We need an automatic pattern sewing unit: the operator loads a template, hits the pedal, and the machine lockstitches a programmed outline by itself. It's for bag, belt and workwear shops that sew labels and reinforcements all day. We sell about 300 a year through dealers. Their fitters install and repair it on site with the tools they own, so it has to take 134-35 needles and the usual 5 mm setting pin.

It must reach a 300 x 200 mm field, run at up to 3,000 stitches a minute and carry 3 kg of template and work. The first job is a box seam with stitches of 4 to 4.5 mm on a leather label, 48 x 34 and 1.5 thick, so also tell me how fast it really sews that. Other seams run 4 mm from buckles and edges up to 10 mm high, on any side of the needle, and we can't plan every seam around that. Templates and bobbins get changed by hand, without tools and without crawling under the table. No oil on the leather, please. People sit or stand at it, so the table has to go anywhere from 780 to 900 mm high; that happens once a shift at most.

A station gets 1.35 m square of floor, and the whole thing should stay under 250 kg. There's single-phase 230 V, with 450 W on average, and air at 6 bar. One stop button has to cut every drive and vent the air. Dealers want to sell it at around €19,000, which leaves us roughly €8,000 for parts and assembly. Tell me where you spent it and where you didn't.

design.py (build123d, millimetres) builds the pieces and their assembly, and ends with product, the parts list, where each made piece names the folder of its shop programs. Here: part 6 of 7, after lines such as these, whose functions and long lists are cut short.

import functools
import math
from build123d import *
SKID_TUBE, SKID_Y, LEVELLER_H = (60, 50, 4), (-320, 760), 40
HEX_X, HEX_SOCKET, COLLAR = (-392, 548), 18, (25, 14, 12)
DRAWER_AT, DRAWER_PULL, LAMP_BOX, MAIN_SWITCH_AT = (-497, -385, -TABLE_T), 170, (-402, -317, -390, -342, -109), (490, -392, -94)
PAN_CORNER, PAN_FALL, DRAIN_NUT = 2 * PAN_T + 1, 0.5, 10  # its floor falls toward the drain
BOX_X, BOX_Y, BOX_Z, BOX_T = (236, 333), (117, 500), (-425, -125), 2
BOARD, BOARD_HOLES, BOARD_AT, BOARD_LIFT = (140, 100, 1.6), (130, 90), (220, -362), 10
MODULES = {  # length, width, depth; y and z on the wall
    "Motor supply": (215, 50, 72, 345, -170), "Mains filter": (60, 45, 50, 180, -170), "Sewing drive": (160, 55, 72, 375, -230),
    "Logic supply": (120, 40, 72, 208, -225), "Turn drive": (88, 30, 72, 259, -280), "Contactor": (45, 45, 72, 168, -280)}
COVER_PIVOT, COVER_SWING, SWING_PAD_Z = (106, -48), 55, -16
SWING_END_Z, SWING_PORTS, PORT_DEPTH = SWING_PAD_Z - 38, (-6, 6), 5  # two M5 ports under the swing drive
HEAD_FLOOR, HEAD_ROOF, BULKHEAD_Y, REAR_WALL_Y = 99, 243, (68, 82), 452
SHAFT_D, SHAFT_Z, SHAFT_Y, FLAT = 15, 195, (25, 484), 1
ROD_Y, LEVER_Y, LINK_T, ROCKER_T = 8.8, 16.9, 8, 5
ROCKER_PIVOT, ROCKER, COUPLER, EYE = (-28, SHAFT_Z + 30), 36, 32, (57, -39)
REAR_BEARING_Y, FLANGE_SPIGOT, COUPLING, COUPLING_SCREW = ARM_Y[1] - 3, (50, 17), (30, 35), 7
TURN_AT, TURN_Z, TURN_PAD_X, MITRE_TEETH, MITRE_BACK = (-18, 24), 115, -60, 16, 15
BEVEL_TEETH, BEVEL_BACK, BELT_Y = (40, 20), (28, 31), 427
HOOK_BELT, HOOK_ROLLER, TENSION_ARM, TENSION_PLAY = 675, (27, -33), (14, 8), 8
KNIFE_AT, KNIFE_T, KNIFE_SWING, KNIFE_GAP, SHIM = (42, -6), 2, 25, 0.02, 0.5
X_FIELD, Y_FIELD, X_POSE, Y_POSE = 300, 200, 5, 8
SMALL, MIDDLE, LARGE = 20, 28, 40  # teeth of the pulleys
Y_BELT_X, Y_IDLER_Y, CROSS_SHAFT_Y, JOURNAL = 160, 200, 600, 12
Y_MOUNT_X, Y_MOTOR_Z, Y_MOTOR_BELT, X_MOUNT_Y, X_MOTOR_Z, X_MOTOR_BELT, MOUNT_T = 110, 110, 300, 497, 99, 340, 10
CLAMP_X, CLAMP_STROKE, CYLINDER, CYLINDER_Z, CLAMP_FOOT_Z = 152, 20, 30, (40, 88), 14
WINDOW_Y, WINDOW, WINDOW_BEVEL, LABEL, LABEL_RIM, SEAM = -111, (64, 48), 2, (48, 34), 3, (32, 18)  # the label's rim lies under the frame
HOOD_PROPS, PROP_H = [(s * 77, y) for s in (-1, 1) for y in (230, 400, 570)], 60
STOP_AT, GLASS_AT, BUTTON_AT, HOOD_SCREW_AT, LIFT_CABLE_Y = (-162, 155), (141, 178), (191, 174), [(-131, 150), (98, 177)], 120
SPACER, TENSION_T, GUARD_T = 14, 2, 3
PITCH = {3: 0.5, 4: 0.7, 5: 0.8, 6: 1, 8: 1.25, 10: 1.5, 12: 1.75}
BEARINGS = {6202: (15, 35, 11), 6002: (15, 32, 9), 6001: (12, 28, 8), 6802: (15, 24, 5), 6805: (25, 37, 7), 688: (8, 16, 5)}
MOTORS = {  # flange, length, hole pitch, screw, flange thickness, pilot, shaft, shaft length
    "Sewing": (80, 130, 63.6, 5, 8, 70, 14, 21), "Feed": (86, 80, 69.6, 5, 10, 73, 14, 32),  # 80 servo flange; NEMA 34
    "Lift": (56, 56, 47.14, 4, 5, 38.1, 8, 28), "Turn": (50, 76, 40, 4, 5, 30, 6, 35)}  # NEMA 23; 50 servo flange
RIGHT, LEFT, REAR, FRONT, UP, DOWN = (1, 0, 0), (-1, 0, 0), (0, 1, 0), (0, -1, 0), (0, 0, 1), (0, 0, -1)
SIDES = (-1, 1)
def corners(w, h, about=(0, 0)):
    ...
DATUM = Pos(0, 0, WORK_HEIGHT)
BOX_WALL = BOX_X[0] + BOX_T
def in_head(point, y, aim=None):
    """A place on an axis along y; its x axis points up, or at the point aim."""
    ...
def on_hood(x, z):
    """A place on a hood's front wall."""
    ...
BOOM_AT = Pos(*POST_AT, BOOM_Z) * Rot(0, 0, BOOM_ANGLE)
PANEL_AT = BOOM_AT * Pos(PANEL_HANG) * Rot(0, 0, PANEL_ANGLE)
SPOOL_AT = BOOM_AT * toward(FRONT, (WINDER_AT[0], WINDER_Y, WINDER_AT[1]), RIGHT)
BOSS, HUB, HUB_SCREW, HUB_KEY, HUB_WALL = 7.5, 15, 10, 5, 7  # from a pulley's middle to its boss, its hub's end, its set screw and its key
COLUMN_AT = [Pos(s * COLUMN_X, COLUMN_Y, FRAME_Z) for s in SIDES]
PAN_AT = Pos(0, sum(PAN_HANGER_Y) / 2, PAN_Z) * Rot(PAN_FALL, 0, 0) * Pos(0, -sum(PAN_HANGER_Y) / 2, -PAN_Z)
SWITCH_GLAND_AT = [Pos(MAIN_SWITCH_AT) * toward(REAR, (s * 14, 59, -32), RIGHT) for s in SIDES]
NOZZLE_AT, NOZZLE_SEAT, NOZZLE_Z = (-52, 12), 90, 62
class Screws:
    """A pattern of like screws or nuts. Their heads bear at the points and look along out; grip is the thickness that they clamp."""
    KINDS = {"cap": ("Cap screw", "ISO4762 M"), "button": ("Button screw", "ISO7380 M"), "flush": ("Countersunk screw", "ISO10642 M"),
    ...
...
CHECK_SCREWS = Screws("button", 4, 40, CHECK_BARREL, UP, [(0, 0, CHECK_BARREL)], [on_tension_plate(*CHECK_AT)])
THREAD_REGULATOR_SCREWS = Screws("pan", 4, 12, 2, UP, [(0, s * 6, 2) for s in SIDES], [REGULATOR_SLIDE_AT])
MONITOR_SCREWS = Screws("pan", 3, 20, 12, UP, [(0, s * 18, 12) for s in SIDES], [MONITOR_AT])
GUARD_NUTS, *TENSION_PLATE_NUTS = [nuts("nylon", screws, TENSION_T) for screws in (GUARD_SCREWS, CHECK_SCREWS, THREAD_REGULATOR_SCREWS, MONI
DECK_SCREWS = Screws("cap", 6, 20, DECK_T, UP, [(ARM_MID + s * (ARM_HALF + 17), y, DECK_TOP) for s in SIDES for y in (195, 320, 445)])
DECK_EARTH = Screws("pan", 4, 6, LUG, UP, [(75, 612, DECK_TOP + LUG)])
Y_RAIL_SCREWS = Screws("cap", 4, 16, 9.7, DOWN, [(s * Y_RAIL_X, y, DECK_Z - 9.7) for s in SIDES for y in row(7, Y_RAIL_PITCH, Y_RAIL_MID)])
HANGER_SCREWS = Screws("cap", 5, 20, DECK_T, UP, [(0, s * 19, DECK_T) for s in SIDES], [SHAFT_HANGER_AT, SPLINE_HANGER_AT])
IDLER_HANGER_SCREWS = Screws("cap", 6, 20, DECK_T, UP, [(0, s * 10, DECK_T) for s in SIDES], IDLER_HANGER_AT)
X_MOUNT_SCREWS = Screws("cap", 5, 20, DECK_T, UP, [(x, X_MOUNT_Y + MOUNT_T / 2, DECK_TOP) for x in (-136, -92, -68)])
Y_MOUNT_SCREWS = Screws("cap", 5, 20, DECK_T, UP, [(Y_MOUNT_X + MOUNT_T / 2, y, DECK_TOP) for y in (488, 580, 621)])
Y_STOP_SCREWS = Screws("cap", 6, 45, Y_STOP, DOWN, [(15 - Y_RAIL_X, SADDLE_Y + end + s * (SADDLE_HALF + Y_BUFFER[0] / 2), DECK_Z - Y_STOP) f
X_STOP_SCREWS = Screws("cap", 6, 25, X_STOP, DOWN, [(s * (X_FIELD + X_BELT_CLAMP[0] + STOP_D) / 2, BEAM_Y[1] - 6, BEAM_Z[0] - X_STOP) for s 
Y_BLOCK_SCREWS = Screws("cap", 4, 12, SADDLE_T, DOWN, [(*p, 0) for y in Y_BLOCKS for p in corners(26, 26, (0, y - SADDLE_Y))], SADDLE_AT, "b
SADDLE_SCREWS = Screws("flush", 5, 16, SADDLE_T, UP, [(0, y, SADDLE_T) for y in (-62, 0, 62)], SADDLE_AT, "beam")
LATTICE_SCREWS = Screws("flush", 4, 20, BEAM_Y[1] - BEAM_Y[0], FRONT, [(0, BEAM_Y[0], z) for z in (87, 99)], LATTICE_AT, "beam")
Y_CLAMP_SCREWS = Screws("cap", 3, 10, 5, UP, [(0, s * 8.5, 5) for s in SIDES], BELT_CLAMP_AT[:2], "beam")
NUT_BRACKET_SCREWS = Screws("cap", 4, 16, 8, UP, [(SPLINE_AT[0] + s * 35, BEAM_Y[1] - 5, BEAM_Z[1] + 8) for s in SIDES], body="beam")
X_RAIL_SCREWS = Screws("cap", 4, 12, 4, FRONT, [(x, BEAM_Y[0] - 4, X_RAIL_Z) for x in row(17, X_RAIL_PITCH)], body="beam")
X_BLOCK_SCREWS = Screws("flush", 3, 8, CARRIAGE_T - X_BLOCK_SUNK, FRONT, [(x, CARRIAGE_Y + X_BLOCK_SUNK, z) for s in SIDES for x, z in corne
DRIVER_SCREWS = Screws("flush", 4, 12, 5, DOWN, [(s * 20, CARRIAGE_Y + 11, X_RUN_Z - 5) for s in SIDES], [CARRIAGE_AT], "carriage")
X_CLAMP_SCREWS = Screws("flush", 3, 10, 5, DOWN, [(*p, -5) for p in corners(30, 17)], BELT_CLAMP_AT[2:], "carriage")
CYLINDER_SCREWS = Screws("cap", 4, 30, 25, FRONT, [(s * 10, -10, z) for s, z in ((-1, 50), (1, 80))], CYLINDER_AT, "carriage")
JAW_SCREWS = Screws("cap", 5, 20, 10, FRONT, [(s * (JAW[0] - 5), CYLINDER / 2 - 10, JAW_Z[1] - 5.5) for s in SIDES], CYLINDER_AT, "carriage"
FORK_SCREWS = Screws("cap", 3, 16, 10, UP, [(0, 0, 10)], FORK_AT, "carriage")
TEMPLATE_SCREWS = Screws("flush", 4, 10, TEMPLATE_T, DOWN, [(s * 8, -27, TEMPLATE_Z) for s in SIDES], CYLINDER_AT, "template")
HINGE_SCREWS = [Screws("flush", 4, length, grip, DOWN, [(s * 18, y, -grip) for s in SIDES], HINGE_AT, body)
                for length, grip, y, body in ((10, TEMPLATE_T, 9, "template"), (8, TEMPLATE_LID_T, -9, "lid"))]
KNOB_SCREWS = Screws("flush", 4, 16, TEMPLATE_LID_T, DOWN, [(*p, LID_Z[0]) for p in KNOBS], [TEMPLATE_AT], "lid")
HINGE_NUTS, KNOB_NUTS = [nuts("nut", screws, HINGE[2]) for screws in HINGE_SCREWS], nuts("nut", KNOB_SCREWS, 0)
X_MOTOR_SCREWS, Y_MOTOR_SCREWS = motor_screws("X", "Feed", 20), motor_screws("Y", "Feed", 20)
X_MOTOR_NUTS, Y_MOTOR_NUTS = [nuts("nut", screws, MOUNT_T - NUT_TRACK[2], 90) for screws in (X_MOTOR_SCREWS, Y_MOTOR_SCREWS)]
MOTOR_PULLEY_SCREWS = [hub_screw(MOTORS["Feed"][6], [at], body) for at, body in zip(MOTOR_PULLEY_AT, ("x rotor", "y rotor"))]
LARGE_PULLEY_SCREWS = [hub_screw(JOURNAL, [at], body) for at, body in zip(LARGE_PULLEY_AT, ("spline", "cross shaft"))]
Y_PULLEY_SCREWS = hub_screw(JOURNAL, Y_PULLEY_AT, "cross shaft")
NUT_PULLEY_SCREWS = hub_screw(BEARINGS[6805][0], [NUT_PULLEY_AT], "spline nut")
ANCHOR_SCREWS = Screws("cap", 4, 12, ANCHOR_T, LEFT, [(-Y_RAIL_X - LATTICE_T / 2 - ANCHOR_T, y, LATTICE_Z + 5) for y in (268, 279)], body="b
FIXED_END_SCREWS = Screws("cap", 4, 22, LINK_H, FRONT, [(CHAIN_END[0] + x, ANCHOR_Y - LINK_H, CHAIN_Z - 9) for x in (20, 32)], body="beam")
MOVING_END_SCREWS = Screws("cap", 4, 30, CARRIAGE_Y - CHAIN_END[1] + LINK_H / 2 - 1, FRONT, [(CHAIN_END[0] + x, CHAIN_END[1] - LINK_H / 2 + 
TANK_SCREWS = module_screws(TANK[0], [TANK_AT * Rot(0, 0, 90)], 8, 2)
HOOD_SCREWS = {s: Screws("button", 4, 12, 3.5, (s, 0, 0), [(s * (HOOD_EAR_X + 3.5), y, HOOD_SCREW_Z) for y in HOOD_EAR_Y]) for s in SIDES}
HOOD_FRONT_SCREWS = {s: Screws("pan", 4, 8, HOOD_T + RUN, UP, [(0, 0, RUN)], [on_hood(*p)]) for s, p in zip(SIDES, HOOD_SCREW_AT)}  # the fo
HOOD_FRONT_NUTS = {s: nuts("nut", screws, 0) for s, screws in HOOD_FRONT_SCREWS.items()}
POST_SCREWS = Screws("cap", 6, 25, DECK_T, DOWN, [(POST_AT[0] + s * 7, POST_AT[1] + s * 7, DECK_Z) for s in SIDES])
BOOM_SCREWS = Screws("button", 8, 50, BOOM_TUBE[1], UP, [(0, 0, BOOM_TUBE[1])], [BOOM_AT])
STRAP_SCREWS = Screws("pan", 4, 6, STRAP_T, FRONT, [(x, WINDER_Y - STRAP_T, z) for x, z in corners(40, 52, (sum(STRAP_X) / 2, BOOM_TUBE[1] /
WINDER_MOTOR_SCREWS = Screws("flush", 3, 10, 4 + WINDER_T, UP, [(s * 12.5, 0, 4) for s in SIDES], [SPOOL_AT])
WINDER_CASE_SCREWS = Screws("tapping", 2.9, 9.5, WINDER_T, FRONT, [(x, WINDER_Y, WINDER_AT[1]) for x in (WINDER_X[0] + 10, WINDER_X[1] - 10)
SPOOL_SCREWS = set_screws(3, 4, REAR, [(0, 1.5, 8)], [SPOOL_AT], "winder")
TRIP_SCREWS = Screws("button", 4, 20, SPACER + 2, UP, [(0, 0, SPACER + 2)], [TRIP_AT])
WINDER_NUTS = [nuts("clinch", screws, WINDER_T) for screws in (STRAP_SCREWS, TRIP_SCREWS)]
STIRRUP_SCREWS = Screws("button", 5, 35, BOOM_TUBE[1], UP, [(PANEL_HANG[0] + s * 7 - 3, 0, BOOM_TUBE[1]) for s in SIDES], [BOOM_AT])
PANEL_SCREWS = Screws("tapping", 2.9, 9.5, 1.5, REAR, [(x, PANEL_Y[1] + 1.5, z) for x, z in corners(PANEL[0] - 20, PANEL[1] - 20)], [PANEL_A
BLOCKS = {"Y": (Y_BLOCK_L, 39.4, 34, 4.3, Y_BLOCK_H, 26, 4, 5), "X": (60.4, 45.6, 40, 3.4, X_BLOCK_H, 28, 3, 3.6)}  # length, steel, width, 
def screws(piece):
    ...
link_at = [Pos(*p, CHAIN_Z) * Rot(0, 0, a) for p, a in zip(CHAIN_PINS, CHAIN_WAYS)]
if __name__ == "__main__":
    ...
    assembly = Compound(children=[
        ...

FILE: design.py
        *screws("Pan screw 4x30"),  # Pan screw 4x30
        *screws("Set screw 3x3"),  # Set screw 3x3
        *screws("Set screw 3x4"),  # Set screw 3x4
        *screws("Set screw 4x4"),  # Set screw 4x4
        *screws("Set screw 4x5"),  # Set screw 4x5
        *screws("Set screw 4x6"),  # Set screw 4x6
        *screws("Set screw 5x6"),  # Set screw 5x6
        *screws("Set screw 6x6"),  # Set screw 6x6
        *screws("Set screw 6x8"),  # Set screw 6x8
        *screws("Set screw 6x10"),  # Set screw 6x10
        *screws("Tapping screw 2.9x9.5"),  # Tapping screw 2.9x9.5
        *screws("Tapping screw 2.9x19"),  # Tapping screw 2.9x19
        *screws("Thin nut 6"),  # Thin nut 6
        *screws("Wood screw 4x25"),  # Wood screw 4x25
        *screws("Wood screw 5x35"),  # Wood screw 5x35
        *screws("Wood screw 5x70"),  # Wood screw 5x70
    ])

    def made(material, finish, *names):
        return {name: {"folder": name.lower().replace(" ", "_"), "material": material, "finish": finish} for name in names}

    def bought(what, material, finish, grams, *threads, **more):
        return {"bought": what, "material": material, "finish": finish, "grams": grams, **({"threads": list(threads)} if threads else {}), **more}

    def thread(d, start, end, male=False, pitch=None):
        ends = [(0, 0, p) if isinstance(p, (int, float)) else tuple(p) for p in (start, end)]
        return {"male": male, "d": d, "pitch": pitch or PITCH[d], "from": ends[0], "to": ends[1]}

    def tapped(pattern, at, count, depth):
        return [thread(pattern.d, *[(at.inverse() * p * Pos(0, 0, -pattern.grip - z)).position for z in (0, depth)]) for p in pattern.places[:count]]

    def pulley(teeth, shaft, grams):
        return bought(f"timing pulley HTD 5M, {teeth} teeth, 9 mm belt, bore {shaft} with keyway", "aluminium", "aluminium", grams, thread(4, (shaft / 2 + 2, 0, HUB_SCREW), (shaft / 2 + HUB_WALL, 0, HUB_SCREW)))

    def belt(length, form="endless", cords="steel"):
        return bought(f"timing belt HTD 5M, 9 wide, {cords} cords, {form}, {length} long", "rubber", "black rubber", round(length * 0.035), flexible=True)

    def unit(what, material, **parts):
        """The parts of one bought unit, each with its finish, grams and threads."""
        return {name.replace("_", " "): bought(what, material, *part) for name, part in parts.items()}

    def block_threads(axis):
        *_, top, pitch, d, depth = BLOCKS[axis]
        return [thread(d, (*p, top), (*p, top - depth)) for p in corners(pitch, pitch)]

    def named(*items):
        """Copies by name: "Arm" is Arm-1, ("Clip", 2, 3) are Clip-2 and Clip-3, and a pattern gives its screws."""
        return [name for item in items for name in (item.names if isinstance(item, Screws) else [f"{item[0]}-{k}" for k in item[1:]] if isinstance(item, tuple)
                                                    else [item if item[0] == "@" else f"{item}-1"])]

    def point(*p):
        return tuple((DATUM * (p[0] if len(p) == 1 else Pos(*p))).position)

    def way(place, local=UP):
        return tuple((place * Pos(local)).position - place.position)

    def put(source, travel, *items, **more):
        return [{"put": named(*items), "from": source, "travel": travel, **more}]

    def each(source, travel, *items):
        return [step for item in items for step in put(source, travel, item)]

    def led(item, *path, **more):
        return [{"put": named(item), "path": path, **more}]

    def drive(*patterns, only=slice(None), **more):
        steps = []
        for pattern in patterns:
            sides = {}
            for name, place in list(zip(pattern.names, pattern.places))[only]:
                sides.setdefault(tuple(round(v, 6) + 0 for v in way(place)), []).append(name)
            steps += [{"put": names, "from": side, "travel": (pattern.length or 9) + 2, **more} for side, names in sides.items()]
        return steps

    def group(name, first, *steps):
        return [{"group": name, "steps": [{"put": named(*first) if isinstance(first, list) else named(first)}, *[s for some in steps for s in some]]}]

    def rings(number, *which):
        return (f"Inner ring {number}", *which), (f"Outer ring {number}", *which)

    def joint(name, kind, on, place, span=None, moves=None, **more):
        return {"name": name, "type": kind, "on": on, "moves": moves or name, "at": point(place), "axis": way(place), **({"range": span} if span else {}), **more}

    def join(kind, holder, *items):
        return [[name, *named(holder), kind] for name in named(*items)]

    def pairs(kind, first, second):
        return [[a, b, kind] for a, b in zip(named(first), named(second))]

    def couple(follows, leads, follower, leader, **how):
        return {"follows": follows, "drive": leads, "between": named(follower, leader), **how}

    def cable(d, finish, *route):
        """Points and places along its way; a body's name stands before those that it carries."""
        body, through = "table", []
        for p in route:
            if isinstance(p, str):
                body = p
            else:
                through.append([body, point(*p) if isinstance(p, tuple) else point(p)])
        return {"d": d, "finish": finish, "through": through}

    WHITE, GREY, LAMINATE = "#dcdedf paint", "#9b9c9b paint", "#c9cba2 plastic"
    pieces = {
        **made("mild steel S235", GREY, "Skid", "Outer column", "Crossbeam", "Inner column", "Side rail", "Cross rail", "Switch bracket", "Pan hanger", "Box hanger"),
        **made("mild steel S235", "zinc steel", "Left deck", "Right deck", "Chain anchor", "Latch bracket", "Latch tongue"),
        **made("mild steel S235", WHITE, "Boom", "Panel stirrup", "Motor cover"),
        **made("steel DC01", GREY, "Control chassis", "Control lid"),
        **made("steel DC01", WHITE, "Head lid", "Winder plate", "Winder strap", "Panel back", "Lamp box lid"),
        **made("steel DC01", "black paint", "Oil pan", "Drive guard"),
        **made("mild steel S235", "black paint", "Pan corner"),
        **made("plywood", "#f2f2f4 paint", "Table top"),
        **made("cast iron", WHITE, "Bed", "Arm"),
        **made("aluminium A356", WHITE, "Face cover"),
        **made("aluminium 6061-T6", WHITE, "Arm cover", "Cover cap", "Hand bush", "Hand crank", "Hand knob"),
        **made("aluminium 6061-T6", "aluminium", "Hook housing", "Shaft pedestal", "Tension arm", "Bobbin", "Motor flange", "Lift mount", "Air manifold", "X motor mount", "Y motor mount",
               "Shaft hanger", "Spline hanger", "Idler hanger", "Saddle", "Lattice arm", "Y belt clamp", "X belt clamp", "Nut bracket", "Belt driver", "Clamp foot", "Clamp jaw", "Post", "Winder bezel", "Tension base", "Tension seat"),
        **made("aluminium 6063-T6", "aluminium", "Beam", "Carriage", "Heat sink"),
        **made("aluminium 7075-T6", "aluminium", "Take up lever"),
        **made("phosphor bronze", "bronze", "Face gear", "Connecting rod", "Rocker", "Hop rod", "Hop lever", "Turn gear", "Bar guide"),
        **made("hardened shaft steel", "steel", "Arm shaft", "Lower shaft", "Cross shaft", "Turn shaft", "Needle bar", "Presser bar"),
        **made("steel C45", "blackened steel", "Needle crank", "Eccentric", "Foot sleeve", "Lift pinion"),
        **made("alloy steel 42CrMo4", "steel", "Rack bar", "Hand pinion", "Cross head", "Bar clamp", "Rocker pin", "Rocker stud", "Hop pin", "Needle holder"),
        **made("alloy steel 42CrMo4", "chrome", "Sewing foot", "Guide rod"),
        **made("alloy steel 42CrMo4", "zinc steel", "Hexagon shaft"),
        **made("bearing steel 100Cr6", "steel", "Crank pin"),
        **made("spring steel", "steel", "Needle plate", "Pulling knife", "Presser spring", "Hand spring", "Tension spring", "Ejector spring", "Check spring"),
        **made("tool steel O1", "steel", "Counter knife"),
        **made("stainless steel 304", "stainless steel", "Slide plate", "Hook cover", "Tension plate", "Finger guard", "Take up guard", "Thread bracket", "Thread regulator", "Carrier ring", "Trip lever", "Label frame", "Code plate"),
        **made("stainless steel 430", "stainless steel", "Template floor"),
        **made("rubber NBR", "black rubber", "Label nest"),
        **made("stainless steel 303", "stainless steel", "Foot carrier", "Nozzle post", "Tension disc", "Check barrel", "Winder spindle"),
        **made("phenolic laminate", LAMINATE, "Template", "Template lid"),
        **made("ABS", "#e4e5e7 plastic", "Left hood", "Right hood", "Lift cap", "Winder case", "Panel case", "Lamp box"),
        **made("FR4", "green plastic", "Control board"),
        **made("PC", "clear", "Eye shield"),
        **made("felt", "#d9d4c4 plastic", "Wrist felt"),
        **{s.piece: {"bought": s.standard} for s in Screws.patterns},
        **{f"{ring} ring {number}": {"bought": f"BEARING {number}"} for number in BEARINGS for ring in ("Inner", "Outer")},
        **{name: {"bought": what} for name, what in (("Dowel", "ISO2338 8x20"), ("Rail pin", "ISO2338 5x12"), ("Clip", "DIN6799 5"), ("Tension nut", "DIN466 M4"), ("Lock nut", "ISO4035 M8x1"), ("Earth stud", "STUD M4x12"),
                                                     ("Magnet", "MAGNET 12x3"), ("Panel insert", "INSERT M5x8"), ("Grip ring", "ORING 4x1.2"))},
        **unit("brushless servo motor 80 mm, 230 V 750 W, 2.4 N m, 3000 rpm, with encoder", "steel", Sewing_motor=("black paint", 2300), Sewing_rotor=("steel", 800)),
        **unit("NEMA stepper motor 34, 86 x 80, keyed shaft 14, 4.5 N m, 5.5 A", "steel", Feed_motor=("black paint", 1700), Feed_rotor=("steel", 650)),
        **unit("NEMA stepper motor 23, 56 x 56, D shaft 8, 1.2 N m, 2.8 A", "steel", Lift_motor=("black paint", 520), Lift_rotor=("steel", 180)),
        **unit("brushless servo motor 50 mm, 48 V 60 W, 0.19 N m, with multi-turn absolute encoder", "steel", Turn_motor=("black paint", 480), Turn_rotor=("steel", 120)),
        **unit("DC motor 36 x 57, 24 V 15 W", "steel", Winder_motor=("zinc steel", 170, *tapped(WINDER_MOTOR_SCREWS, SPOOL_AT, 2, 5)), Winder_rotor=("steel", 60)),
        **unit("reversing rotary solenoid 40 mm, two coils 24 V 48 W at 10 % duty, 25 degrees, 0.4 N m", "steel", Trimmer_solenoid=("zinc steel", 320, *tapped(SOLENOID_SCREWS, Pos(*KNIFE_AT, 0), 2, 7.4)),
               Trimmer_armature=("steel", 90, *tapped(KNIFE_SCREWS, Pos(*KNIFE_AT, 0), 2, 4.5))),
        **unit("thread tension magnet 25 x 15, 24 V 4 W, stroke 1.9, holds 20 N, nose M8 x 1, stud M4, with plug", "steel", Tension_magnet=("blackened steel", 42, thread(8, -TENSION_T, 4.5, True, 1)),
               Tension_stud=("steel", 9, thread(4, 12, 28, True))),
        **unit("pneumatic double-vane actuator, size 15, 0.65 N m, 55 degrees, flange shaft, with end switch", "aluminium", Swing_drive=("aluminium", 95, *tapped(SWING_SCREWS, Pos(*COVER_PIVOT, 0), 2, 6),
               *[thread(5, (x, 0, SWING_END_Z), (x, 0, SWING_END_Z + PORT_DEPTH)) for x in SWING_PORTS]),
               Swing_drive_shaft=("steel", 40, *tapped(HOOK_COVER_SCREWS, Pos(*COVER_PIVOT, 0), 2, 7))),
        **unit("guided compact air cylinder 16 x 25, with reed switch", "aluminium", Clamp_cylinder=("aluminium", 100, *[thread(5, (s * 15, -4, z), (s * 10, -4, z)) for s in SIDES for z in (58, 70)]),
               Clamp_ram=("steel", 50, thread(5, CLAMP_FOOT_Z, CLAMP_FOOT_Z + 5.5))),
        **unit("butt hinge 56 x 30 x 1.5", "steel", Lid_hinge=("zinc steel", 14), Lid_hinge_leaf=("zinc steel", 12)),
        **unit("profile rail 15, 380 long, with two standard carriages, 11.4 kN", "bearing steel", Y_rail=("ground steel", 550), Y_block=("ground steel", 180, *block_threads("Y"))),
        **unit("profile rail miniature wide 12, 660 long, with two long carriages, 5.1 kN", "bearing steel", X_rail=("ground steel", 980), X_block=("ground steel", 100, *block_threads("X"))),
        **unit("ball spline 15, 413 long, with machined ends and nut", "bearing steel", Spline_shaft=("ground steel", 540), Spline_nut=("ground steel", 80)),
        **unit("lifting spindle: bevel gearbox and lead screw Tr16x3, 150 stroke, 2 kN", "steel", Spindle_gearhead=("zinc steel", 950, *tapped(GEARHEAD_SCREWS, COLUMN_AT[0], 2, 9.6)),
               Spindle_ram=("zinc steel", 600, *tapped(RAM_SCREWS, COLUMN_AT[0], 1, 14.5)), Spindle_input=("steel", 35)),
        **unit("pull-out crank with folding grip, slotted socket, hexagon 12", "steel", Height_crank=("zinc steel", 320), Height_crank_grip=("black plastic", 35)),
        **unit("toothed idler HTD 5M, 20 teeth, on ball bearings, stud M6", "steel", Idler_stud=("steel", 14, thread(6, -BOSS, -BOSS - 8, True)), Idler_wheel=("aluminium", 24)),
        **unit("plain belt roller 40 mm, on ball bearings, eccentric stud M6", "steel", Roller_stud=("steel", 14, thread(6, -BOSS, -BOSS - 8, True)), Roller=("aluminium", 50)),
        **unit("vertical rotary hook, extra large, oiled through its shaft, with bobbin case and detented latch", "steel", Hook=("chrome", 115), Bobbin_case=("chrome", 45), Bobbin_latch=("chrome", 0.2)),
        **unit("plastic drawer 140 x 305 x 70 with raised rear rim, and its guide, drilled for a stop pin", "PP", Drawer_guide=("black plastic", 220), Drawer=("#8d949c plastic", 260)),
        **unit("enclosed main switch, 2 pole, 230 V 16 A", "PC", Main_switch=("#e2ae1c plastic", 230, *tapped(SWITCH_SCREWS, Pos(MAIN_SWITCH_AT), 2, 6.4),
               *[thread(16, *[(at * Pos(0, 0, z)).position - MAIN_SWITCH_AT for z in (0, -10)], pitch=1.5) for at in SWITCH_GLAND_AT]), Main_switch_knob=("#c8281e plastic", 15)),
        **unit("emergency stop button 22 mm, snap-in, 2 NC, 24 V 6 A", "PC", Stop_switch=("chrome", 40), Stop_button=("#e0303a plastic", 8)),
        **unit("colour touch display module with controller, 24 V 6 W", "glass", Display=("#1763b4 plastic", 330), Touch_glass=("#dfe8f0 plastic", 40)),
        "Motor pulley": pulley(SMALL, 14, 28), "Large pulley": pulley(LARGE, JOURNAL, 105), "Y pulley": pulley(SMALL, JOURNAL, 28), "Nut pulley": pulley(MIDDLE, 25, 45),
        "Shaft pulley": bought("timing pulley HTD 5M, 28 teeth, 30 wide, no flanges, bore 15", "steel", "blackened steel", 270, thread(6, (7.5, 0, -10), (19.5, 0, -10))),
        "Lower pulley": bought("timing pulley HTD 5M, 28 teeth, 9 mm belt, two flanges, bore 15", "steel", "blackened steel", 150, thread(6, (7.5, 0, -10), (16, 0, -10))),
        "Hook belt": belt(HOOK_BELT, cords="high-flex steel"), "X motor belt": belt(X_MOTOR_BELT), "Y motor belt": belt(Y_MOTOR_BELT), "Y belt": belt(900), "X belt": belt(1055, "open length", "high-flex steel"),
        "Motor key": bought("parallel key DIN6885 A 5 x 5 x 16, steel C45", "steel", "steel", 3), "Shaft key": bought("parallel key DIN6885 A 4 x 4 x 16, steel C45", "steel", "steel", 2),
        "Bevel wheel": bought("hardened bevel gear, module 1, 40 teeth, bore 15", "steel", "steel", 65, thread(6, (7.5, 0, 5 - BEVEL_BACK[0]), (14, 0, 5 - BEVEL_BACK[0]))),
        "Bevel pinion": bought("hardened bevel gear, module 1, 20 teeth, bore 8", "steel", "steel", 20, thread(4, (4, 0, 5 - BEVEL_BACK[1]), (8, 0, 5 - BEVEL_BACK[1]))),
        "Mitre gear": bought("mitre gear, module 1, 16 teeth, bore 6", "steel", "steel", 9, thread(3, (3, 0, 3.5 - MITRE_BACK), (6.5, 0, 3.5 - MITRE_BACK))),
        "Needle": bought("sewing needle, system 134-35, Nm 120", "steel", "chrome", 0.6),
        "Coupling": bought("backlash-free jaw coupling 30 x 35, bores 15 and 14, 12.5 N m", "steel", "blackened steel", 115,
                           *[thread(6, (d / 2, 0, z), (COUPLING[0] / 2, 0, z)) for d, z in ((SHAFT_D, COUPLING_SCREW), (MOTORS["Sewing"][6], COUPLING[1] - COUPLING_SCREW))]),
        "Shaft shim": bought("shim ring DIN 988 15 x 21 x 1", "steel", "steel", 1.3),
        "Felt wiper": bought("round felt wick 8 x 32", "felt", "#d9d4c4 plastic", 0.6), "Felt ring": bought("felt ring 8 x 14 x 4", "felt", "#d9d4c4 plastic", 0.2),
        "Eyelet": bought("flanged ceramic thread eyelet 5 x 2.5", "ceramic", "white plastic", 0.5),
        "Thread guide": bought("thread guide post 7 x 12, stud M4", "steel", "chrome", 4, thread(4, 0, -7, True)),
        "Needle bearing": bought("drawn cup needle bearing HK0808", "bearing steel", "steel", 3),
        "Bar bush": bought("sintered bronze bush 8 x 12 x 12", "sintered bronze", "bronze", 5),
        "Long bush": bought("sintered iron bush 8 x 12 x 40", "sintered steel", "steel", 17),
        "Turn bush": bought("sintered bronze bush 6 x 10 x 15", "sintered bronze", "bronze", 5),
        "Chain link": bought("energy chain link, pitch 28, 14 x 20 inside", "PA6", "black plastic", 5),
        "Chain fixed end": bought("energy chain end bracket with holes", "PA6", "black plastic", 8),
        "Chain moving end": bought("energy chain end bracket with pins", "PA6", "black plastic", 12),
        "X stop": bought("steel stop bush with rubber jacket, 14 x 6.4 x 15", "steel", "black rubber", 9),
        "Y stop": bought("steel stop bush with 6 mm polyurethane jacket, 95 Shore A, 26 x 6.4 x 10", "steel", "black rubber", 14),
        "Stop spacer": bought("spacer sleeve 20 x 6.4 x 27", "steel", "zinc steel", 60),
        "Hood buffer": bought("rubber buffer 10 x 8, stud M4", "rubber", "black rubber", 2, thread(4, 0, -6, True)),
        "Hood standoff": bought("hexagon standoff M4 x 60, male and female", "steel", "zinc steel", 20, thread(4, 0, -8, True), thread(4, PROP_H - 7, PROP_H)),
        "Strap pad": bought("self-adhesive rubber strip 50 x 12 x 2", "rubber", "black rubber", 1.5),
        "Weld nut": bought("hexagon weld nut DIN 929 M10", "mild steel", GREY, 10, thread(10, 0, 8)),

        "Shaft collar": bought("shaft collar DIN 705 A14", "steel", "zinc steel", 30, thread(6, (COLLAR[1] / 2, 0, COLLAR[2] / 2), (COLLAR[0] / 2, 0, COLLAR[2] / 2))),
        "Bed shim": bought("levelling washer 28 x 5.5, 0.5 or as the bed's rim needs", "steel", "zinc steel", 2.3),
        "Glide tape": bought("self-adhesive polyamide glide tape 20 x 0.3, 200 long", "PA6", "white plastic", 1.4),
        "Knife shim": bought("shim ring DIN 988 3 x 6, 0.5 or as the knives' gap needs", "steel", "steel", 0.1),
        "Locating pin": bought("hardened locating pin 8 with tapered nose, stud M5", "steel", "steel", 4, thread(5, 0, 4.5, True)),
        "Hose fork": bought("push-in Y connector, tube 4", "PA6", "black plastic", 5),
        "Fork plug": bought("blanking stem for push-in connectors, tube 4", "PA6", "black plastic", 0.5),
        "Reference sensor": bought("inductive sensor for all metals, M8 x 22, 24 V PNP", "stainless steel", "stainless steel", 8, thread(8, 0, 22, True, 1)),
        "Thread clamp": bought("electromagnetic thread clamp 24 V 3 W, stud M5", "steel", "chrome", 35, thread(5, 0, -10, True)),
        "Thread monitor": bought("electronic thread monitor 24 V", "PA6", "dark grey plastic", 15),
        "Push-in fitting": bought("push-in fitting M5, tube 4", "brass", "#2f7fc0 plastic", 4, thread(5, 0, -4, True)),
        "Throttle": bought("one-way exhaust throttle M5, with swivelling push-in elbow, tube 4", "brass", "#2f7fc0 plastic", 7, thread(5, 0, -4, True)),
        "Cooling nozzle": bought("air nozzle M4 with slanted jet and push-in elbow", "brass", "dark grey plastic", 14, thread(4, -3.5, 13.5, True)),
        "Hose clip": bought("push-in clip for four 4 mm tubes", "PA6", "#c9ccd0 plastic", 1),
        "Spacer": bought("spacer sleeve 8 x 4.3 x 14", "steel", "zinc steel", 4),
        "Boom sleeve": bought("spacer sleeve 14 x 8.4 x 26", "steel", "zinc steel", 20), "Stirrup sleeve": bought("spacer sleeve 9 x 5.3 x 26", "steel", "zinc steel", 8),
        "Earth lug": bought("ring cable lug M4 with serrated lock washer", "brass", "zinc steel", 0.5), "Panel grommet": bought("rubber grommet 11 x 7", "rubber", "black rubber", 1),
        "Ball knob": bought("ball knob DIN 319, 20 mm, M4", "bakelite", "black plastic", 6, thread(4, 0, 12)),
        "Panel knob": bought("knurled knob 32 mm, stud M5 x 12", "PA6", "#55585c plastic", 14, thread(5, 0, -12, True)),
        "Rocker switch": bought("snap-in rocker switch 30 x 22, 230 V 6 A", "PA6", "black plastic", 12),
        "Sight glass": bought("snap-in oil sight glass 36 mm", "PA6", "#5c6268 plastic", 18),
        "Threading button": bought("lit push button 19 mm, snap-in, 24 V", "PC", "chrome", 14),
        "Oil tank": bought("oil reservoir 60 ml with wicks", "PA6", "clear", 70),
        "Oil bottle": bought("waste oil bottle 200 ml, neck M12 with sealing lip", "HDPE", "#c4c0bc plastic", 35, thread(12, 0, DRAIN_NUT, True)),
        "Drain nut": bought("hexagon weld nut DIN 929 M12", "mild steel", "black paint", 14, thread(12, 0, DRAIN_NUT)),
        "Crank stop": bought("centre-grooved pin ISO 8743 4 x 18", "steel", "steel", 1.8),
        "Drawer stop": bought("grooved pin 3 x 20", "steel", "steel", 1.1),
        "Cord clamp": bought("cable clamp for 8 mm cord", "PA6", "black plastic", 1), "Coil saddle": bought("cable saddle 45 x 18", "steel", "zinc steel", 15),
        "Skid plug": bought("tube plug 60 x 50", "LDPE", "black plastic", 12), "Rail plug": bought("tube plug 60 x 40", "LDPE", "#9b9c9b plastic", 10),
        "Boom plug": bought("tube plug 30 x 30", "LDPE", "#b9c3cb plastic", 4),
        "Levelling foot": bought("levelling foot 70 mm, M10", "steel", "dark grey plastic", 210, thread(10, LEVELLER_H - 8, 62, True)),
        "Pedal": bought("two-way foot pedal 24 V", "steel", "black rubber", 2600),
        "Air regulator": bought("filter regulator G1/4 with gauge, 6 bar", "aluminium", "dark grey plastic", 380),
        "Valve block": bought("valve island, three 5/2 valves, 24 V 1 W each", "aluminium", "aluminium", 450),
        "Dump valve": bought("3/2 supply and exhaust valve G1/4, vents when off, 24 V 2 W", "aluminium", "aluminium", 160),
        "Motor supply": bought("enclosed power supply 230 V to 48 V 480 W", "aluminium", "aluminium", 1300),
        "Logic supply": bought("enclosed power supply 230 V to 24 V 100 W", "aluminium", "aluminium", 450),
        "Mains filter": bought("mains filter 230 V 6 A with fuse", "steel", "zinc steel", 200),
        "Contactor": bought("contactor 230 V 9 A, coil 24 V", "PA6", "dark grey plastic", 250),
        "Sewing drive": bought("servo drive 230 V 750 W, 12 A peak", "aluminium", "black paint", 1200),
        "Turn drive": bought("servo drive 48 V 100 W, 6 A peak", "aluminium", "black paint", 260),
        "Stepper drive": bought("stepper drive 48 V, 7.2 A peak", "aluminium", "black paint", 300),
        "Socket strip": bought("serial gateway 24 V 2 W, with RS-232, network and two USB sockets", "steel", "dark grey paint", 45),
        "Entry grommet": bought("membrane grommet 40 mm for eight cables", "rubber", "black rubber", 8), "Hanger grommet": bought("rubber grommet 18 x 15", "rubber", "black rubber", 2),
        "Cable gland": bought("cable gland M16 x 1.5, for 4 to 9 mm", "PA6", "black plastic", 7, thread(16, 0, -8, True, 1.5)),
        "Gland nut": bought("flat nut M16 x 1.5 for a cable gland", "PA6", "black plastic", 1.5, thread(16, 0, -5, False, 1.5)),
        "Board standoff": bought("hexagon standoff M3 x 10, male and female", "brass", "brass", 2, thread(3, 0, -6, True), thread(3, BOARD_LIFT - 7, BOARD_LIFT)),
        "Lid standoff": bought("hexagon standoff M3 x 95, male and female", "brass", "brass", 21, thread(3, 0, -6, True), thread(3, BOX_X[1] - BOX_WALL - 7, BOX_X[1] - BOX_WALL)),
        "Label": bought("leather label", "leather", "#e8b48e plastic", 1, prop=True),
    }
    pieces["Nozzle post"]["threads"] = [thread(5, NOZZLE_SEAT + 2, HEAD_FLOOR, True)]
    pieces["Arm"]["threads"] = [thread(5, (*NOZZLE_AT, NOZZLE_SEAT), (*NOZZLE_AT, HEAD_FLOOR))]
    pieces["Check spring"]["flexible"] = True

    links, props = range(1, len(link_at) + 1), range(1, len(HOOD_PROPS) + 1)
    moving = {
        "base": [("Skid", 1, 2), ("Outer column", 1, 2), "Crossbeam", ("Skid plug", 1, 2, 3, 4), ("Levelling foot", 1, 2, 3, 4), ("Weld nut", 1, 2, 3, 4), ("Spindle ram", 1, 2), "Air regulator", "Dump valve", "Valve block", "Pedal"],
        "height shaft": ["Hexagon shaft", "Crank stop", ("Spindle input", 1, 2), ("Shaft collar", 1, 2)], "height crank": ["Height crank", "Height crank grip"], "drawer": ["Drawer"],
        "arm shaft": ["Arm shaft", "Sewing rotor", "Coupling", "Shaft shim", "Shaft pulley", "Face gear", "Eccentric", "Needle crank", "Crank pin", ("Inner ring 6202", 1, 2)],
        "connecting rod": ["Connecting rod", "Needle bearing"], "needle bar": ["Needle bar", "Cross head", "Needle holder", "Needle"],
        "take-up": ["Take up lever", ("Needle bearing", 2), "Rocker pin"], "rocker": ["Rocker"],
        "hop rod": ["Hop rod"], "hop lever": ["Hop lever", "Hop pin"], "rack bar": ["Rack bar", ("Bar clamp", 2), ("Clip", 3)], "lift rotor": ["Lift rotor", "Lift pinion"],
        "presser bar": ["Presser bar", "Bar guide", "Bar clamp", ("Clip", 2), "Foot carrier", "Carrier ring", "Outer ring 6802"], "foot": ["Foot sleeve", "Sewing foot", "Inner ring 6802"],
        "turn shaft": ["Turn shaft", "Turn gear", "Mitre gear"], "turn rotor": ["Turn rotor", ("Mitre gear", 2)],
        "hand crank": ["Hand pinion", "Hand crank", "Hand knob"],
        **{f"tension {k}": [("Tension stud", k), ("Tension nut", k)] for k in (1, 2)},
        "lower shaft": ["Lower shaft", "Lower pulley", "Bevel wheel", ("Inner ring 6002", 1, 2)], "hook": ["Hook", "Bevel pinion", ("Inner ring 688", 1, 2)], "bobbin": ["Bobbin"], "bobbin latch": ["Bobbin latch"],
        "trimmer": ["Trimmer armature", "Pulling knife", ("Knife shim", 1, 2)], "hook cover": ["Hook cover", ("Glide tape", 1, 2), "Swing drive shaft"], "winder": ["Winder rotor", "Winder spindle", "Grip ring", ("Bobbin", 2)],
        "x rotor": ["Feed rotor", "Motor pulley", "Motor key"], "y rotor": [("Feed rotor", 2), ("Motor pulley", 2), ("Motor key", 2)],
        "spline": ["Spline shaft", "Large pulley", "Shaft key", ("Inner ring 6001", 1, 2)], "spline nut": ["Spline nut", "Nut pulley", ("Shaft key", 5), "Inner ring 6805"],
        "cross shaft": ["Cross shaft", ("Shaft key", 2, 3, 4), ("Large pulley", 2), ("Y pulley", 1, 2), ("Inner ring 6001", 3, 4)],
        **{f"idler {k}": [("Idler wheel", k)] for k in (1, 2, 3, 4)}, **{f"roller {k}": [("Roller", k)] for k in (1, 2, 3)},
        "beam": ["Beam", ("Y block", 1, 2, 3, 4), ("Saddle", 1, 2), ("Y belt clamp", 1, 2), ("Lattice arm", 1, 2), "Nut bracket", "Outer ring 6805", "X rail", "X belt",
                 ("Idler stud", 3, 4), ("Roller stud", 1, 2), ("X stop", 1, 2), ("Reference sensor", 4), ("Lock nut", 4), "Chain anchor", "Chain fixed end"],
        "carriage": ["Carriage", ("X block", 1, 2), "Belt driver", "X belt clamp", ("Clamp cylinder", 1, 2), ("Clamp jaw", 1, 2),
                     ("Hose fork", 1, 2, 3, 4), ("Fork plug", 1, 2), ("Push-in fitting", 3, 4, 5, 6), ("Hose clip", 1, 2, 3, 4), "Chain moving end"],
        "clamp": [("Clamp ram", 1, 2), ("Locating pin", 1, 2)],
        "template": ["Template", ("Clamp foot", 1, 2), "Template floor", "Label nest", "Label", "Code plate", ("Lid hinge", 1, 2)],
        "lid": ["Template lid", "Label frame", ("Lid hinge leaf", 1, 2), ("Magnet", 1, 2, 3), ("Ball knob", 1, 2)],
        **{f"link {k}": [("Chain link", k)] for k in links},
    }

    def tensioner(source, *which):
        return each(source, 30, ("Tension disc", *which), ("Tension disc", *[k + 3 for k in which]), ("Tension spring", *which), ("Tension nut", *which))

    def stop(name, pattern, k, rise, source):
        return [*group(f"{name} {k}", (name, k), drive(pattern, only=slice(k - 1, k))), *led(f"@{name} {k}", (0, 0, -rise), tuple(Vector(source) * 300))]

    def belted(*item):
        """A belt is laid round its wheels while its tensioner is slack."""
        return [{"put": named(*item), "in_place": "threaded"}]

    order = [
        {"put": ["Crossbeam-1"]}, *put(FRONT, 120, ("Outer column", 1, 2)), *put(LEFT, 80, "Skid"), *put(RIGHT, 80, ("Skid", 2)),
        *each(DOWN, 35, ("Weld nut", 1, 2, 3, 4), ("Levelling foot", 1, 2, 3, 4)), *put(FRONT, 15, ("Skid plug", 1, 2)), *put(REAR, 15, ("Skid plug", 3, 4)),
        *put(FRONT, 70, "Air regulator", "Dump valve", "Valve block"), *drive(REGULATOR_SCREWS, DUMP_SCREWS, VALVE_SCREWS),
        *group("lifting frame", "Side rail", put(RIGHT, 50, ("Cross rail", 1, 2)), put(RIGHT, 50, ("Side rail", 2)), put(DOWN, 50, ("Inner column", 1, 2)),
               put(FRONT, 15, ("Rail plug", 1, 2)), put(REAR, 15, ("Rail plug", 3, 4)),
               *[put(DOWN, 540, ("Spindle gearhead", k), ("Spindle ram", k), ("Spindle input", k)) for k in (1, 2)], drive(GEARHEAD_SCREWS)),
        *put(UP, 500, "@lifting frame"), *put(DOWN, 5, ("Earth lug", 2)), *drive(RAM_SCREWS, GUIDE_SCREWS, GUIDE_NUTS, RAIL_EARTH), *put(UP, 50, "Table top"), *drive(RAIL_SCREWS, CROSS_SCREWS),

        # The empty hook is pressed in against a sleeve under the upper bearing's inner ring; the lower bearing is pressed on both its rings, with the hook's floor and the housing backed
        *group("hook drive", "Hook housing", put(FRONT, 50, *rings(6002, 1)), put(UP, 10, *rings(688, 1)), put(UP, 40, "Hook"), put(DOWN, 30, "Felt ring"), put(DOWN, 25, *rings(688, 2)),
               put(DOWN, 20, "Bevel pinion"), put(DOWN, 50, "Bevel wheel"), put(REAR, 40, "Lower shaft"), drive(*BEVEL_SCREWS),
               each(UP, 20, "Bobbin case", "Ejector spring", "Bobbin"), [{"put": named("Bobbin latch"), "in_place": "opened"}],
               put(DOWN, 35, "Trimmer solenoid", "Trimmer armature"), drive(SOLENOID_SCREWS)),
        *group("pedestal", "Shaft pedestal", put(REAR, 15, *rings(6002, 2))),
        *group("lower shaft", "@hook drive", put(REAR, 60, "@pedestal"), put(REAR, 40, "Lower pulley"), drive(SHAFT_PULLEY_SCREWS[1])),
        *group("bed", "Bed", put(UP, 20, ("Dowel", 1, 2)), put(DOWN, 80, "@lower shaft"), drive(HOOK_HOUSING_SCREWS, PEDESTAL_SCREWS),
               put(DOWN, 70, "Swing drive", "Swing drive shaft"), drive(SWING_SCREWS), put(DOWN, 8, ("Throttle", 1, 2))),

        *group("take-up", "Take up lever", put(FRONT, 12, ("Needle bearing", 2)), each(FRONT, 20, "Rocker", "Rocker pin")),
        *group("connecting rod", "Connecting rod", put(FRONT, 12, "Needle bearing")),
        *group("needle bar", "Needle bar", put(DOWN, 12, "Needle holder")),
        *group("motor flange", "Motor flange", put(REAR, 55, *rings(6202, 2))),
        *group("crank", "Needle crank", put(REAR, 30, "Arm shaft"), drive(CRANK_SCREWS), each(REAR, 440, "Hop rod", "Eccentric"), drive(ECCENTRIC_SCREWS)),
        *group("hop lever", "Hop lever", put(REAR, 10, "Hop pin"), put(FRONT, 12, ("Bar clamp", 1, 2)), put(DOWN, 12, ("Clip", 2, 3))),
        *group("turn gear", "Turn shaft", put(DOWN, 30, "Turn gear"), drive(TURN_GEAR_SCREWS)),
        *group("turn motor", ["Turn motor", "Turn rotor"], put(RIGHT, 15, ("Mitre gear", 2)), drive(MITRE_SCREWS[1])),
        *group("foot", "Foot carrier", put(UP, 10, *rings(6802, 1)), put(UP, 10, "Carrier ring"), drive(RING_SCREWS), put(UP, 20, "Foot sleeve"), put(DOWN, 12, "Sewing foot"), drive(FOOT_SCREWS)),
        *group("lift motor", ["Lift motor", "Lift rotor"], put(FRONT, 20, "Lift pinion"), drive(LIFT_PINION_SCREWS)),
        *group("arm", "Arm", put(UP, 15, ("Bar bush", 1, 2, 3)), put(DOWN, 20, ("Bar bush", 4), ("Long bush", 1, 2), "Turn bush"),
               put(FRONT, 100, *rings(6202, 1)), put(FRONT, 100, "Rocker stud", "Felt wiper"),
               led("Mitre gear", (0, 0, 2), (0, -60, 0)), put(DOWN, 30, "@turn gear"), drive(MITRE_SCREWS[0]), put(LEFT, 50, "@turn motor"), drive(TURN_MOTOR_SCREWS),
               put(UP, 90, "Face gear", "Shaft pulley"), put(FRONT, 510, "@crank"), drive(FACE_GEAR_SCREWS, SHAFT_PULLEY_SCREWS[0]), put(FRONT, 80, "@hop lever"),
               led("@take-up", (0, -7.4, 0), (-12, 0, 0), (0, 0, -48), (0, -45, 0), turn={"at": point(in_head(ROCKER_PIVOT, LEVER_Y)), "axis": REAR, "angle": 5}),
               each(FRONT, 70, "@connecting rod", "Crank pin"), drive(CRANK_PIN_SCREWS), led("Clip", (0, 0, -10), (0, -30, 0)),
               put(FRONT, 40, "Cross head", "Presser spring", "Bar guide", "Wrist felt"), put(FRONT, 40, ("Wrist felt", 2)), put(UP, 220, "@needle bar"), put(UP, 220, "Presser bar", "Rack bar"), drive(*BAR_SCREWS, BAR_GUIDE_SCREWS),
               put(DOWN, 15, "Needle"), drive(NEEDLE_SCREWS), put(DOWN, 70, "@foot"), drive(CARRIER_SCREWS),
               put(UP, 70, "Head lid"), drive(HEAD_LID_SCREWS), put(UP, 80, "Lift mount"), drive(LIFT_MOUNT_SCREWS), put(REAR, 40, "@lift motor"), drive(LIFT_MOTOR_SCREWS),
               each(RIGHT, 25, "Reference sensor", "Lock nut"), each(LEFT, 25, ("Reference sensor", 2), ("Lock nut", 2)), put(DOWN, 20, "Nozzle post"), put(LEFT, 20, "Cooling nozzle")),
        *group("belt tensioner", "Tension arm", put(REAR, 12, ("Roller stud", 3), ("Roller", 3))),
        # The hook belt goes in by the arm's open rear bore, over the shaft's free end and down the pillar: first between the lower pulley's flanges, then sideways on to the upper one
        *group("head", "@bed", put(UP, 30, "@arm"), drive(ARM_SCREWS), belted("Hook belt"), led("@belt tensioner", (25, 0, 0), (0, 0, -4), (40, 0, 0), (0, 0, -80)), led(TENSION_ARM_SCREWS, (0, 34, 0), (0, 0, -80)),
               each(REAR, 40, "@motor flange", "Shaft shim", "Coupling"), put(REAR, 30, "Sewing motor", "Sewing rotor"), drive(SEWING_MOTOR_SCREWS, COUPLING_SCREWS)),
        *put(UP, 20, ("Bed shim", 1, 2, 3, 4)), *put(UP, 110, "@head"), *drive(BED_SCREWS),
        *put(UP, 8, ("Knife shim", 1, 2)), *led("Pulling knife", (0, 0, 8), (0, -80, 0)), *drive(KNIFE_SCREWS),
        *group("needle plate", "Needle plate", put(DOWN, 10, "Counter knife"), drive(COUNTER_KNIFE_SCREWS, COUNTER_KNIFE_NUTS)),
        *led("Slide plate", (0, 0, 3), (0, -500, 0)), *led("@needle plate", (0, 0, 9), (0, -80, 0)), *group("hook cover", "Hook cover", put(DOWN, 5, ("Glide tape", 1, 2))), *led("@hook cover", (0, 0, 3), (0, -100, 0)),
        *drive(SLIDE_PLATE_SCREWS, NEEDLE_PLATE_SCREWS, HOOK_COVER_SCREWS),

        *group("nut bracket", "Nut bracket", put(REAR, 10, *rings(6805, 1))),
        *[step for k, side in ((1, FRONT), (2, RIGHT)) for step in group(
            f"feed motor {k}", [("Feed motor", k), ("Feed rotor", k)], put(DOWN, 8, ("Motor key", k)), put(side, 30, ("Motor pulley", k)), drive(MOTOR_PULLEY_SCREWS[k - 1]))],
        *group("x mount", "X motor mount", put(FRONT, 12, *rings(6001, 2)), drive(X_MOTOR_NUTS)),
        *group("spline hanger", "Spline hanger", put(REAR, 12, *rings(6001, 1))),
        # A motor's belt is hooked over its pulley before the pilot enters the mount, while the motor can still lie 15 nearer
        *group("x drive", ["Spline shaft", "Spline nut"], put(REAR, 400, "@nut bracket"), put(UP, 8, ("Shaft key", 5)), put(REAR, 400, "Nut pulley"),
               put(DOWN, 8, "Shaft key"), put(REAR, 40, "Large pulley"), drive(NUT_PULLEY_SCREWS, LARGE_PULLEY_SCREWS[0]),
               each(REAR, 40, "@x mount", "@feed motor 1"), belted("X motor belt"), drive(X_MOTOR_SCREWS), put(FRONT, 15, "@spline hanger")),
        *group("shaft hanger", "Shaft hanger", put(LEFT, 12, *rings(6001, 3))),
        *group("y drive", "Y motor mount", put(RIGHT, 12, *rings(6001, 4)), drive(Y_MOTOR_NUTS), put(LEFT, 70, "Cross shaft"), put(LEFT, 40, "@shaft hanger"),
               put(DOWN, 8, ("Shaft key", 2)), put(RIGHT, 60, ("Large pulley", 2)), put(DOWN, 8, ("Shaft key", 3, 4)), put(RIGHT, 30, ("Y pulley", 2)), put(LEFT, 40, "Y pulley"),
               drive(LARGE_PULLEY_SCREWS[1], Y_PULLEY_SCREWS), put(LEFT, 40, "@feed motor 2"), belted("Y motor belt"), drive(Y_MOTOR_SCREWS)),
        *[step for k, name in ((1, "Left deck"), (2, "Right deck")) for step in group(
            name.lower(), name, put(DOWN, 14, ("Rail pin", 2 * k - 1, 2 * k)), put(DOWN, 20, ("Y rail", k), ("Y block", 2 * k - 1, 2 * k)), drive(Y_RAIL_SCREWS, only=slice(7 * k - 4, 7 * k)),
            drive(Y_RAIL_SCREWS, only=slice(7 * k - 7, 7 * k - 4), aside=dict.fromkeys(named(("Y block", 2 * k - 1, 2 * k)), (0, 190, 0))))],
        *[step for k, side in ((1, LEFT), (2, RIGHT)) for step in group(f"idler {k}", ("Idler hanger", k), put(side, 12, ("Idler stud", k), ("Idler wheel", k)))],
        *group("post", "@right deck", put(UP, 20, "Post", "Oil tank"), drive(POST_SCREWS, TANK_SCREWS)),
        *put(LEFT, 60, "@left deck"), *put(RIGHT, 60, "@post"), *put(UP, 22, ("Dowel", 3, 4, 5, 6), ("Earth lug", 3)), *drive(DECK_SCREWS, DECK_EARTH), *each(UP, 25, ("Reference sensor", 3), ("Lock nut", 3), ("Hood standoff", *props), ("Hood buffer", *props)),
        *each(DOWN, 40, "@idler 1", "@idler 2", "@x drive"), *led("@y drive", (0, 0, -14), (0, 200, 0)), *drive(IDLER_HANGER_SCREWS, HANGER_SCREWS, X_MOUNT_SCREWS, Y_MOUNT_SCREWS),
        *[step for k in (1, 2) for step in group(f"Y stop {k}", ("Y stop", k), drive(Y_STOP_SCREWS, only=slice(k - 1, k)), put(UP, 40, ("Stop spacer", k)))], *each(DOWN, 40, "@Y stop 1", "@Y stop 2"),
        *group("carriage", "Carriage", put(FRONT, 10, ("Hose clip", 1, 2, 3, 4))),
        *group("beam", "Beam", put(REAR, 20, ("Lattice arm", 1, 2)), drive(LATTICE_SCREWS), put(UP, 20, ("Saddle", 1, 2)), drive(SADDLE_SCREWS),
               put(FRONT, 20, "X rail", ("X block", 1, 2)), drive(X_RAIL_SCREWS, only=slice(9), aside={"X block-1": (150, 0, 0)}),
               drive(X_RAIL_SCREWS, only=slice(9, None), aside={"X block-2": (-150, 0, 0)}), put(REAR, 25, ("Reference sensor", 4)), put(FRONT, 15, ("Lock nut", 4)),
               *[put(REAR, 12, (stud, k), (wheel, k)) for stud, wheel, which in (("Idler stud", "Idler wheel", (3, 4)), ("Roller stud", "Roller", (1, 2))) for k in which],
               put(FRONT, 20, "@carriage"), drive(X_BLOCK_SCREWS), put(DOWN, 10, "Belt driver"), drive(DRIVER_SCREWS), put(LEFT, 20, "Chain anchor"), drive(ANCHOR_SCREWS)),
        *led("@beam", (0, 0, -24), (0, -15, 0), (-950, 0, 0)), *led(Y_BLOCK_SCREWS, (0, 0, -22), (0, 600, 0)), *drive(NUT_BRACKET_SCREWS),
        *put(REAR, 30, "X belt clamp"), *belted(("Y belt", 1, 2)), *belted("X belt"),
        *put(DOWN, 10, ("Y belt clamp", 1, 2)), *drive(Y_CLAMP_SCREWS, X_CLAMP_SCREWS),
        *stop("X stop", X_STOP_SCREWS, 1, 12, LEFT), *stop("X stop", X_STOP_SCREWS, 2, 12, RIGHT),
        *[step for k in (1, 2) for step in group(f"cylinder {k}", [("Clamp cylinder", k), ("Clamp ram", k)], put(DOWN, 6, ("Locating pin", k)), put(DOWN, 45, ("Clamp jaw", k)),
                                                 put((2 * k - 3, 0, 0), 8, ("Push-in fitting", 2 * k + 1, 2 * k + 2)))],
        *each(FRONT, 200, "@cylinder 1", "@cylinder 2"), *put(FRONT, 15, ("Hose fork", 1, 2, 3, 4)), *put(RIGHT, 15, ("Fork plug", 1, 2)),
        *group("template lid", "Template lid", put(DOWN, 6, ("Magnet", 1, 2, 3), "Label frame"), drive(KNOB_SCREWS, KNOB_NUTS), put(UP, 20, ("Ball knob", 1, 2))),
        *group("template", "Template", put(UP, 8, ("Clamp foot", 1, 2), "Code plate"), drive(TEMPLATE_SCREWS), put(UP, 8, "@template lid"),
               *[put(UP, 8, ("Lid hinge", k), ("Lid hinge leaf", k)) for k in (1, 2)], drive(*HINGE_SCREWS, *HINGE_NUTS), each(DOWN, 5, "Label", "Label nest", "Template floor")),
        # With the template in place, the pins set the jaws and cylinders before their screws are tightened
        *put(FRONT, 300, "@template", aside=dict.fromkeys(named(("Clamp ram", 1, 2), ("Locating pin", 1, 2)), (0, 0, CLAMP_STROKE))), *drive(JAW_SCREWS, CYLINDER_SCREWS, FORK_SCREWS),
        *put(FRONT, 20, "Chain fixed end", "Chain moving end"), *drive(FIXED_END_SCREWS, MOVING_END_SCREWS), *[{"put": named(("Chain link", k)), "in_place": "opened"} for k in links],  # they snap together

        *group("arm cover", "Arm cover", put(UP, 40, "Hand bush", ("Cover cap", 1, 2), "Guide rod"), put(DOWN, 70, "Hand pinion"), put(UP, 40, "Hand spring")),
        *group("hand crank", "Hand crank", put(UP, 10, "Hand knob"), drive(HAND_KNOB_SCREWS)),
        *put(UP, 50, "@arm cover"), *drive(LID_SCREWS), *put(UP, 15, "@hand crank"), *drive(HAND_SCREWS), *put(REAR, 60, "Motor cover"), *drive(TAIL_SCREWS),
        *put(FRONT, 20, "Face cover"), *drive(FACE_SCREWS), *put(FRONT, 20, "Air manifold"), *drive(MANIFOLD_SCREWS, GALLERY_PLUG), *put(FRONT, 8, ("Push-in fitting", 1, 2)),
        *put(FRONT, 50, "Lift cap"), *drive(CAP_SCREWS), *put(UP, 8, "Eyelet"),
        *group("thread bracket", "Thread bracket", put(RIGHT, 12, "Thread clamp"), drive(THREAD_CLAMP_NUT)),
        *group("left hood", "Left hood", put(way(on_hood(*STOP_AT)), 45, "Stop switch", "Stop button"), drive(HOOD_FRONT_SCREWS[-1], HOOD_FRONT_NUTS[-1])),
        *group("right hood", "Right hood", put(way(on_hood(*GLASS_AT)), 20, "Sight glass", "Threading button"), drive(HOOD_FRONT_SCREWS[1], HOOD_FRONT_NUTS[1])),
        *put(LEFT, 200, "@left hood"), *put(RIGHT, 200, "@right hood"), *drive(*HOOD_SCREWS.values()),
        *group("tension plate", "Tension plate", *[put(LEFT, 35, ("Tension magnet", k), ("Tension stud", k)) for k in (1, 2)], put(RIGHT, 30, ("Tension seat", 1, 2)), tensioner(RIGHT, 1, 2),
               put(RIGHT, 10, "Check barrel", "Thread regulator", "Thread monitor", "Thread guide"), drive(GUIDE_POST_NUTS, only=slice(1)),
               drive(CHECK_SCREWS, THREAD_REGULATOR_SCREWS, MONITOR_SCREWS, *TENSION_PLATE_NUTS), [{"put": named("Check spring"), "in_place": "opened"}]),
        *group("finger guard", "Finger guard", put(FRONT, 20, "Eye shield"), drive(SHIELD_SCREWS, SHIELD_NUTS)),
        *each(RIGHT, 30, ("Spacer", 1, 2, 3), "@tension plate"), *drive(TENSION_SCREWS), *each(RIGHT, 60, ("Spacer", 4, 5), "@finger guard"), *drive(GUARD_SCREWS, GUARD_NUTS),
        *put(UP, 80, "@thread bracket"), *put(FRONT, 60, "Take up guard"), *drive(THREAD_BRACKET_SCREWS),

        *group("winder", "Winder plate", drive(*WINDER_NUTS), put(way(SPOOL_AT), 10, "Tension base", ("Thread guide", 2)), drive(TENSIONER_SCREWS), drive(GUIDE_POST_NUTS, only=slice(1, 2)),
               tensioner(way(SPOOL_AT), 3), put(way(SPOOL_AT, DOWN), 20, "Winder motor", "Winder rotor"), put(way(SPOOL_AT), 15, "Winder bezel"), drive(WINDER_MOTOR_SCREWS),
               put(way(SPOOL_AT), 15, "Winder spindle"), drive(SPOOL_SCREWS), each(way(SPOOL_AT), 20, "Grip ring", ("Bobbin", 2), ("Spacer", 6), "Trip lever"), drive(TRIP_SCREWS),
               put(way(SPOOL_AT, DOWN), 70, "Winder case"), drive(WINDER_CASE_SCREWS)),

        *group("panel", "Panel case", *[put(way(PANEL_AT, side), 12, ("Panel insert", k)) for k, side in ((1, LEFT), (2, RIGHT))],
               put(way(PANEL_AT, FRONT), 25, "Display", "Touch glass"), put(way(PANEL_AT, REAR), 10, "Panel back"), drive(PANEL_SCREWS), put(way(PANEL_AT, REAR), 10, "Panel grommet")),
        *put(UP, 30, "Boom"), *put(way(BOOM_AT, LEFT), 40, "Boom sleeve"), *put(way(BOOM_AT, RIGHT), 40, ("Stirrup sleeve", 1, 2)),
        *drive(BOOM_SCREWS), *put(DOWN, 10, "Panel stirrup"), *drive(STIRRUP_SCREWS), *put(way(PANEL_AT, FRONT), 50, "@panel"),
        *[step for k, side in ((1, LEFT), (2, RIGHT)) for step in (*put(way(BOOM_AT, side), 12, ("Boom plug", k)), *put(way(PANEL_AT, side), 13, ("Panel knob", k)))],
        *put(UP, 60, "@winder"), *group("strap", "Winder strap", put(way(SPOOL_AT, DOWN), 40, "Strap pad")), *put(way(SPOOL_AT), 35, "@strap"), *drive(STRAP_SCREWS),

        *group("control lid", "Control lid", put(RIGHT, 14, "Earth stud"), put(LEFT, 12, ("Earth lug", 4)), drive(LID_EARTH)),
        *group("control box", "Control chassis", drive(BOX_NUTS, SOCKET_NUTS), put(LEFT, 20, "Heat sink"), put(RIGHT, 100, *MODULES, ("Stepper drive", 1, 2, 3), ("Board standoff", 1, 2, 3, 4), ("Lid standoff", 1, 2, 3, 4), "Earth lug"),
               drive(*MODULE_SCREWS, BOX_EARTH), put(RIGHT, 90, "Control board"), drive(BOARD_SCREWS), put(FRONT, 20, "Socket strip", ("Cable gland", 1, 2)), drive(SOCKET_SCREWS),
               put(REAR, 10, ("Entry grommet", 1, 2, 3, 4), ("Gland nut", 1, 2)), put(UP, 10, ("Box hanger", 1, 2)), drive(BOX_SCREWS), put(RIGHT, 15, "@control lid"), drive(BOX_LID_SCREWS)),
        *put(DOWN, 85, "@control box"), *drive(BOX_HANGER_SCREWS),
        *put(DOWN, 50, ("Pan hanger", 1, 2, 3, 4)), *led(PAN_HANGER_SCREWS, (0, 0, -90), (0, -80, 0)), *put(RIGHT, 10, "Hanger grommet", "Shaft collar"), *put(LEFT, 10, ("Shaft collar", 2)),
        *put(RIGHT, 820, "Hexagon shaft"), *drive(COLLAR_SCREWS),
        *put(RIGHT, 150, "Height crank", "Height crank grip"), *put(DOWN, 20, "Crank stop"), *group("drive guard", "Drive guard", drive(TRAY_NUTS)), *put(DOWN, 170, "@drive guard"),
        *[{"put": TRAY_SCREWS.names[k:k + 2], "path": [(10 * s, 0, 0), (0, 0, -40), (0, -900, 0)]} for k, s in zip((0, 2), SIDES)],
        *group("oil pan", "Oil pan", put(DOWN, 15, ("Pan corner", 1, 2, 3, 4), "Drain nut"), drive(PAN_NUTS), put(way(PAN_AT, DOWN), 15, "Oil bottle")),
        *put(DOWN, 40, "@oil pan"), *drive(PAN_SCREWS), *put(DOWN, 20, "Latch bracket"), *drive(LATCH_BRACKET_SCREWS), *put(FRONT, 10, "Latch tongue"), *drive(LATCH_SCREWS),
        *group("lamp box", "Lamp box", put(REAR, 12, ("Cable gland", 3)), put(FRONT, 50, ("Gland nut", 3))), *put(DOWN, 20, "@lamp box"),
        *put(DOWN, 20, "Drawer guide", "Switch bracket"), *drive(DRAWER_SCREWS, LAMP_BOX_SCREWS, SWITCH_BRACKET_SCREWS), *put(FRONT, 310, "Drawer"), *put(LEFT, 25, "Drawer stop"),
        *each(FRONT, 30, "Lamp box lid", "Rocker switch"), *put(FRONT, 30, "Main switch", "Main switch knob"), *drive(LAMP_LID_SCREWS, SWITCH_SCREWS),
        *put(REAR, 12, ("Cable gland", 4, 5)), *put(DOWN, 20, ("Cord clamp", 1, 2, 3, 4, 5), "Coil saddle"), *drive(CORD_SCREWS, COIL_SCREWS), *put(FRONT, 50, "Pedal"),
    ]

    bodies = {body: named(*items, *[s for s in Screws.patterns if s.body == body]) for body, items in moving.items()}
    taken = {name for names in bodies.values() for name in names}
    bodies["table"] = [name for step in order for one in step.get("steps", [step]) for name in one["put"] if name[0] != "@" and name not in taken]

    def stitch(x, y):
        """The feed's setting that brings this point of the template under the needle."""
        return {"x feed": -X_POSE - x, "y feed": -WINDOW_Y - y}
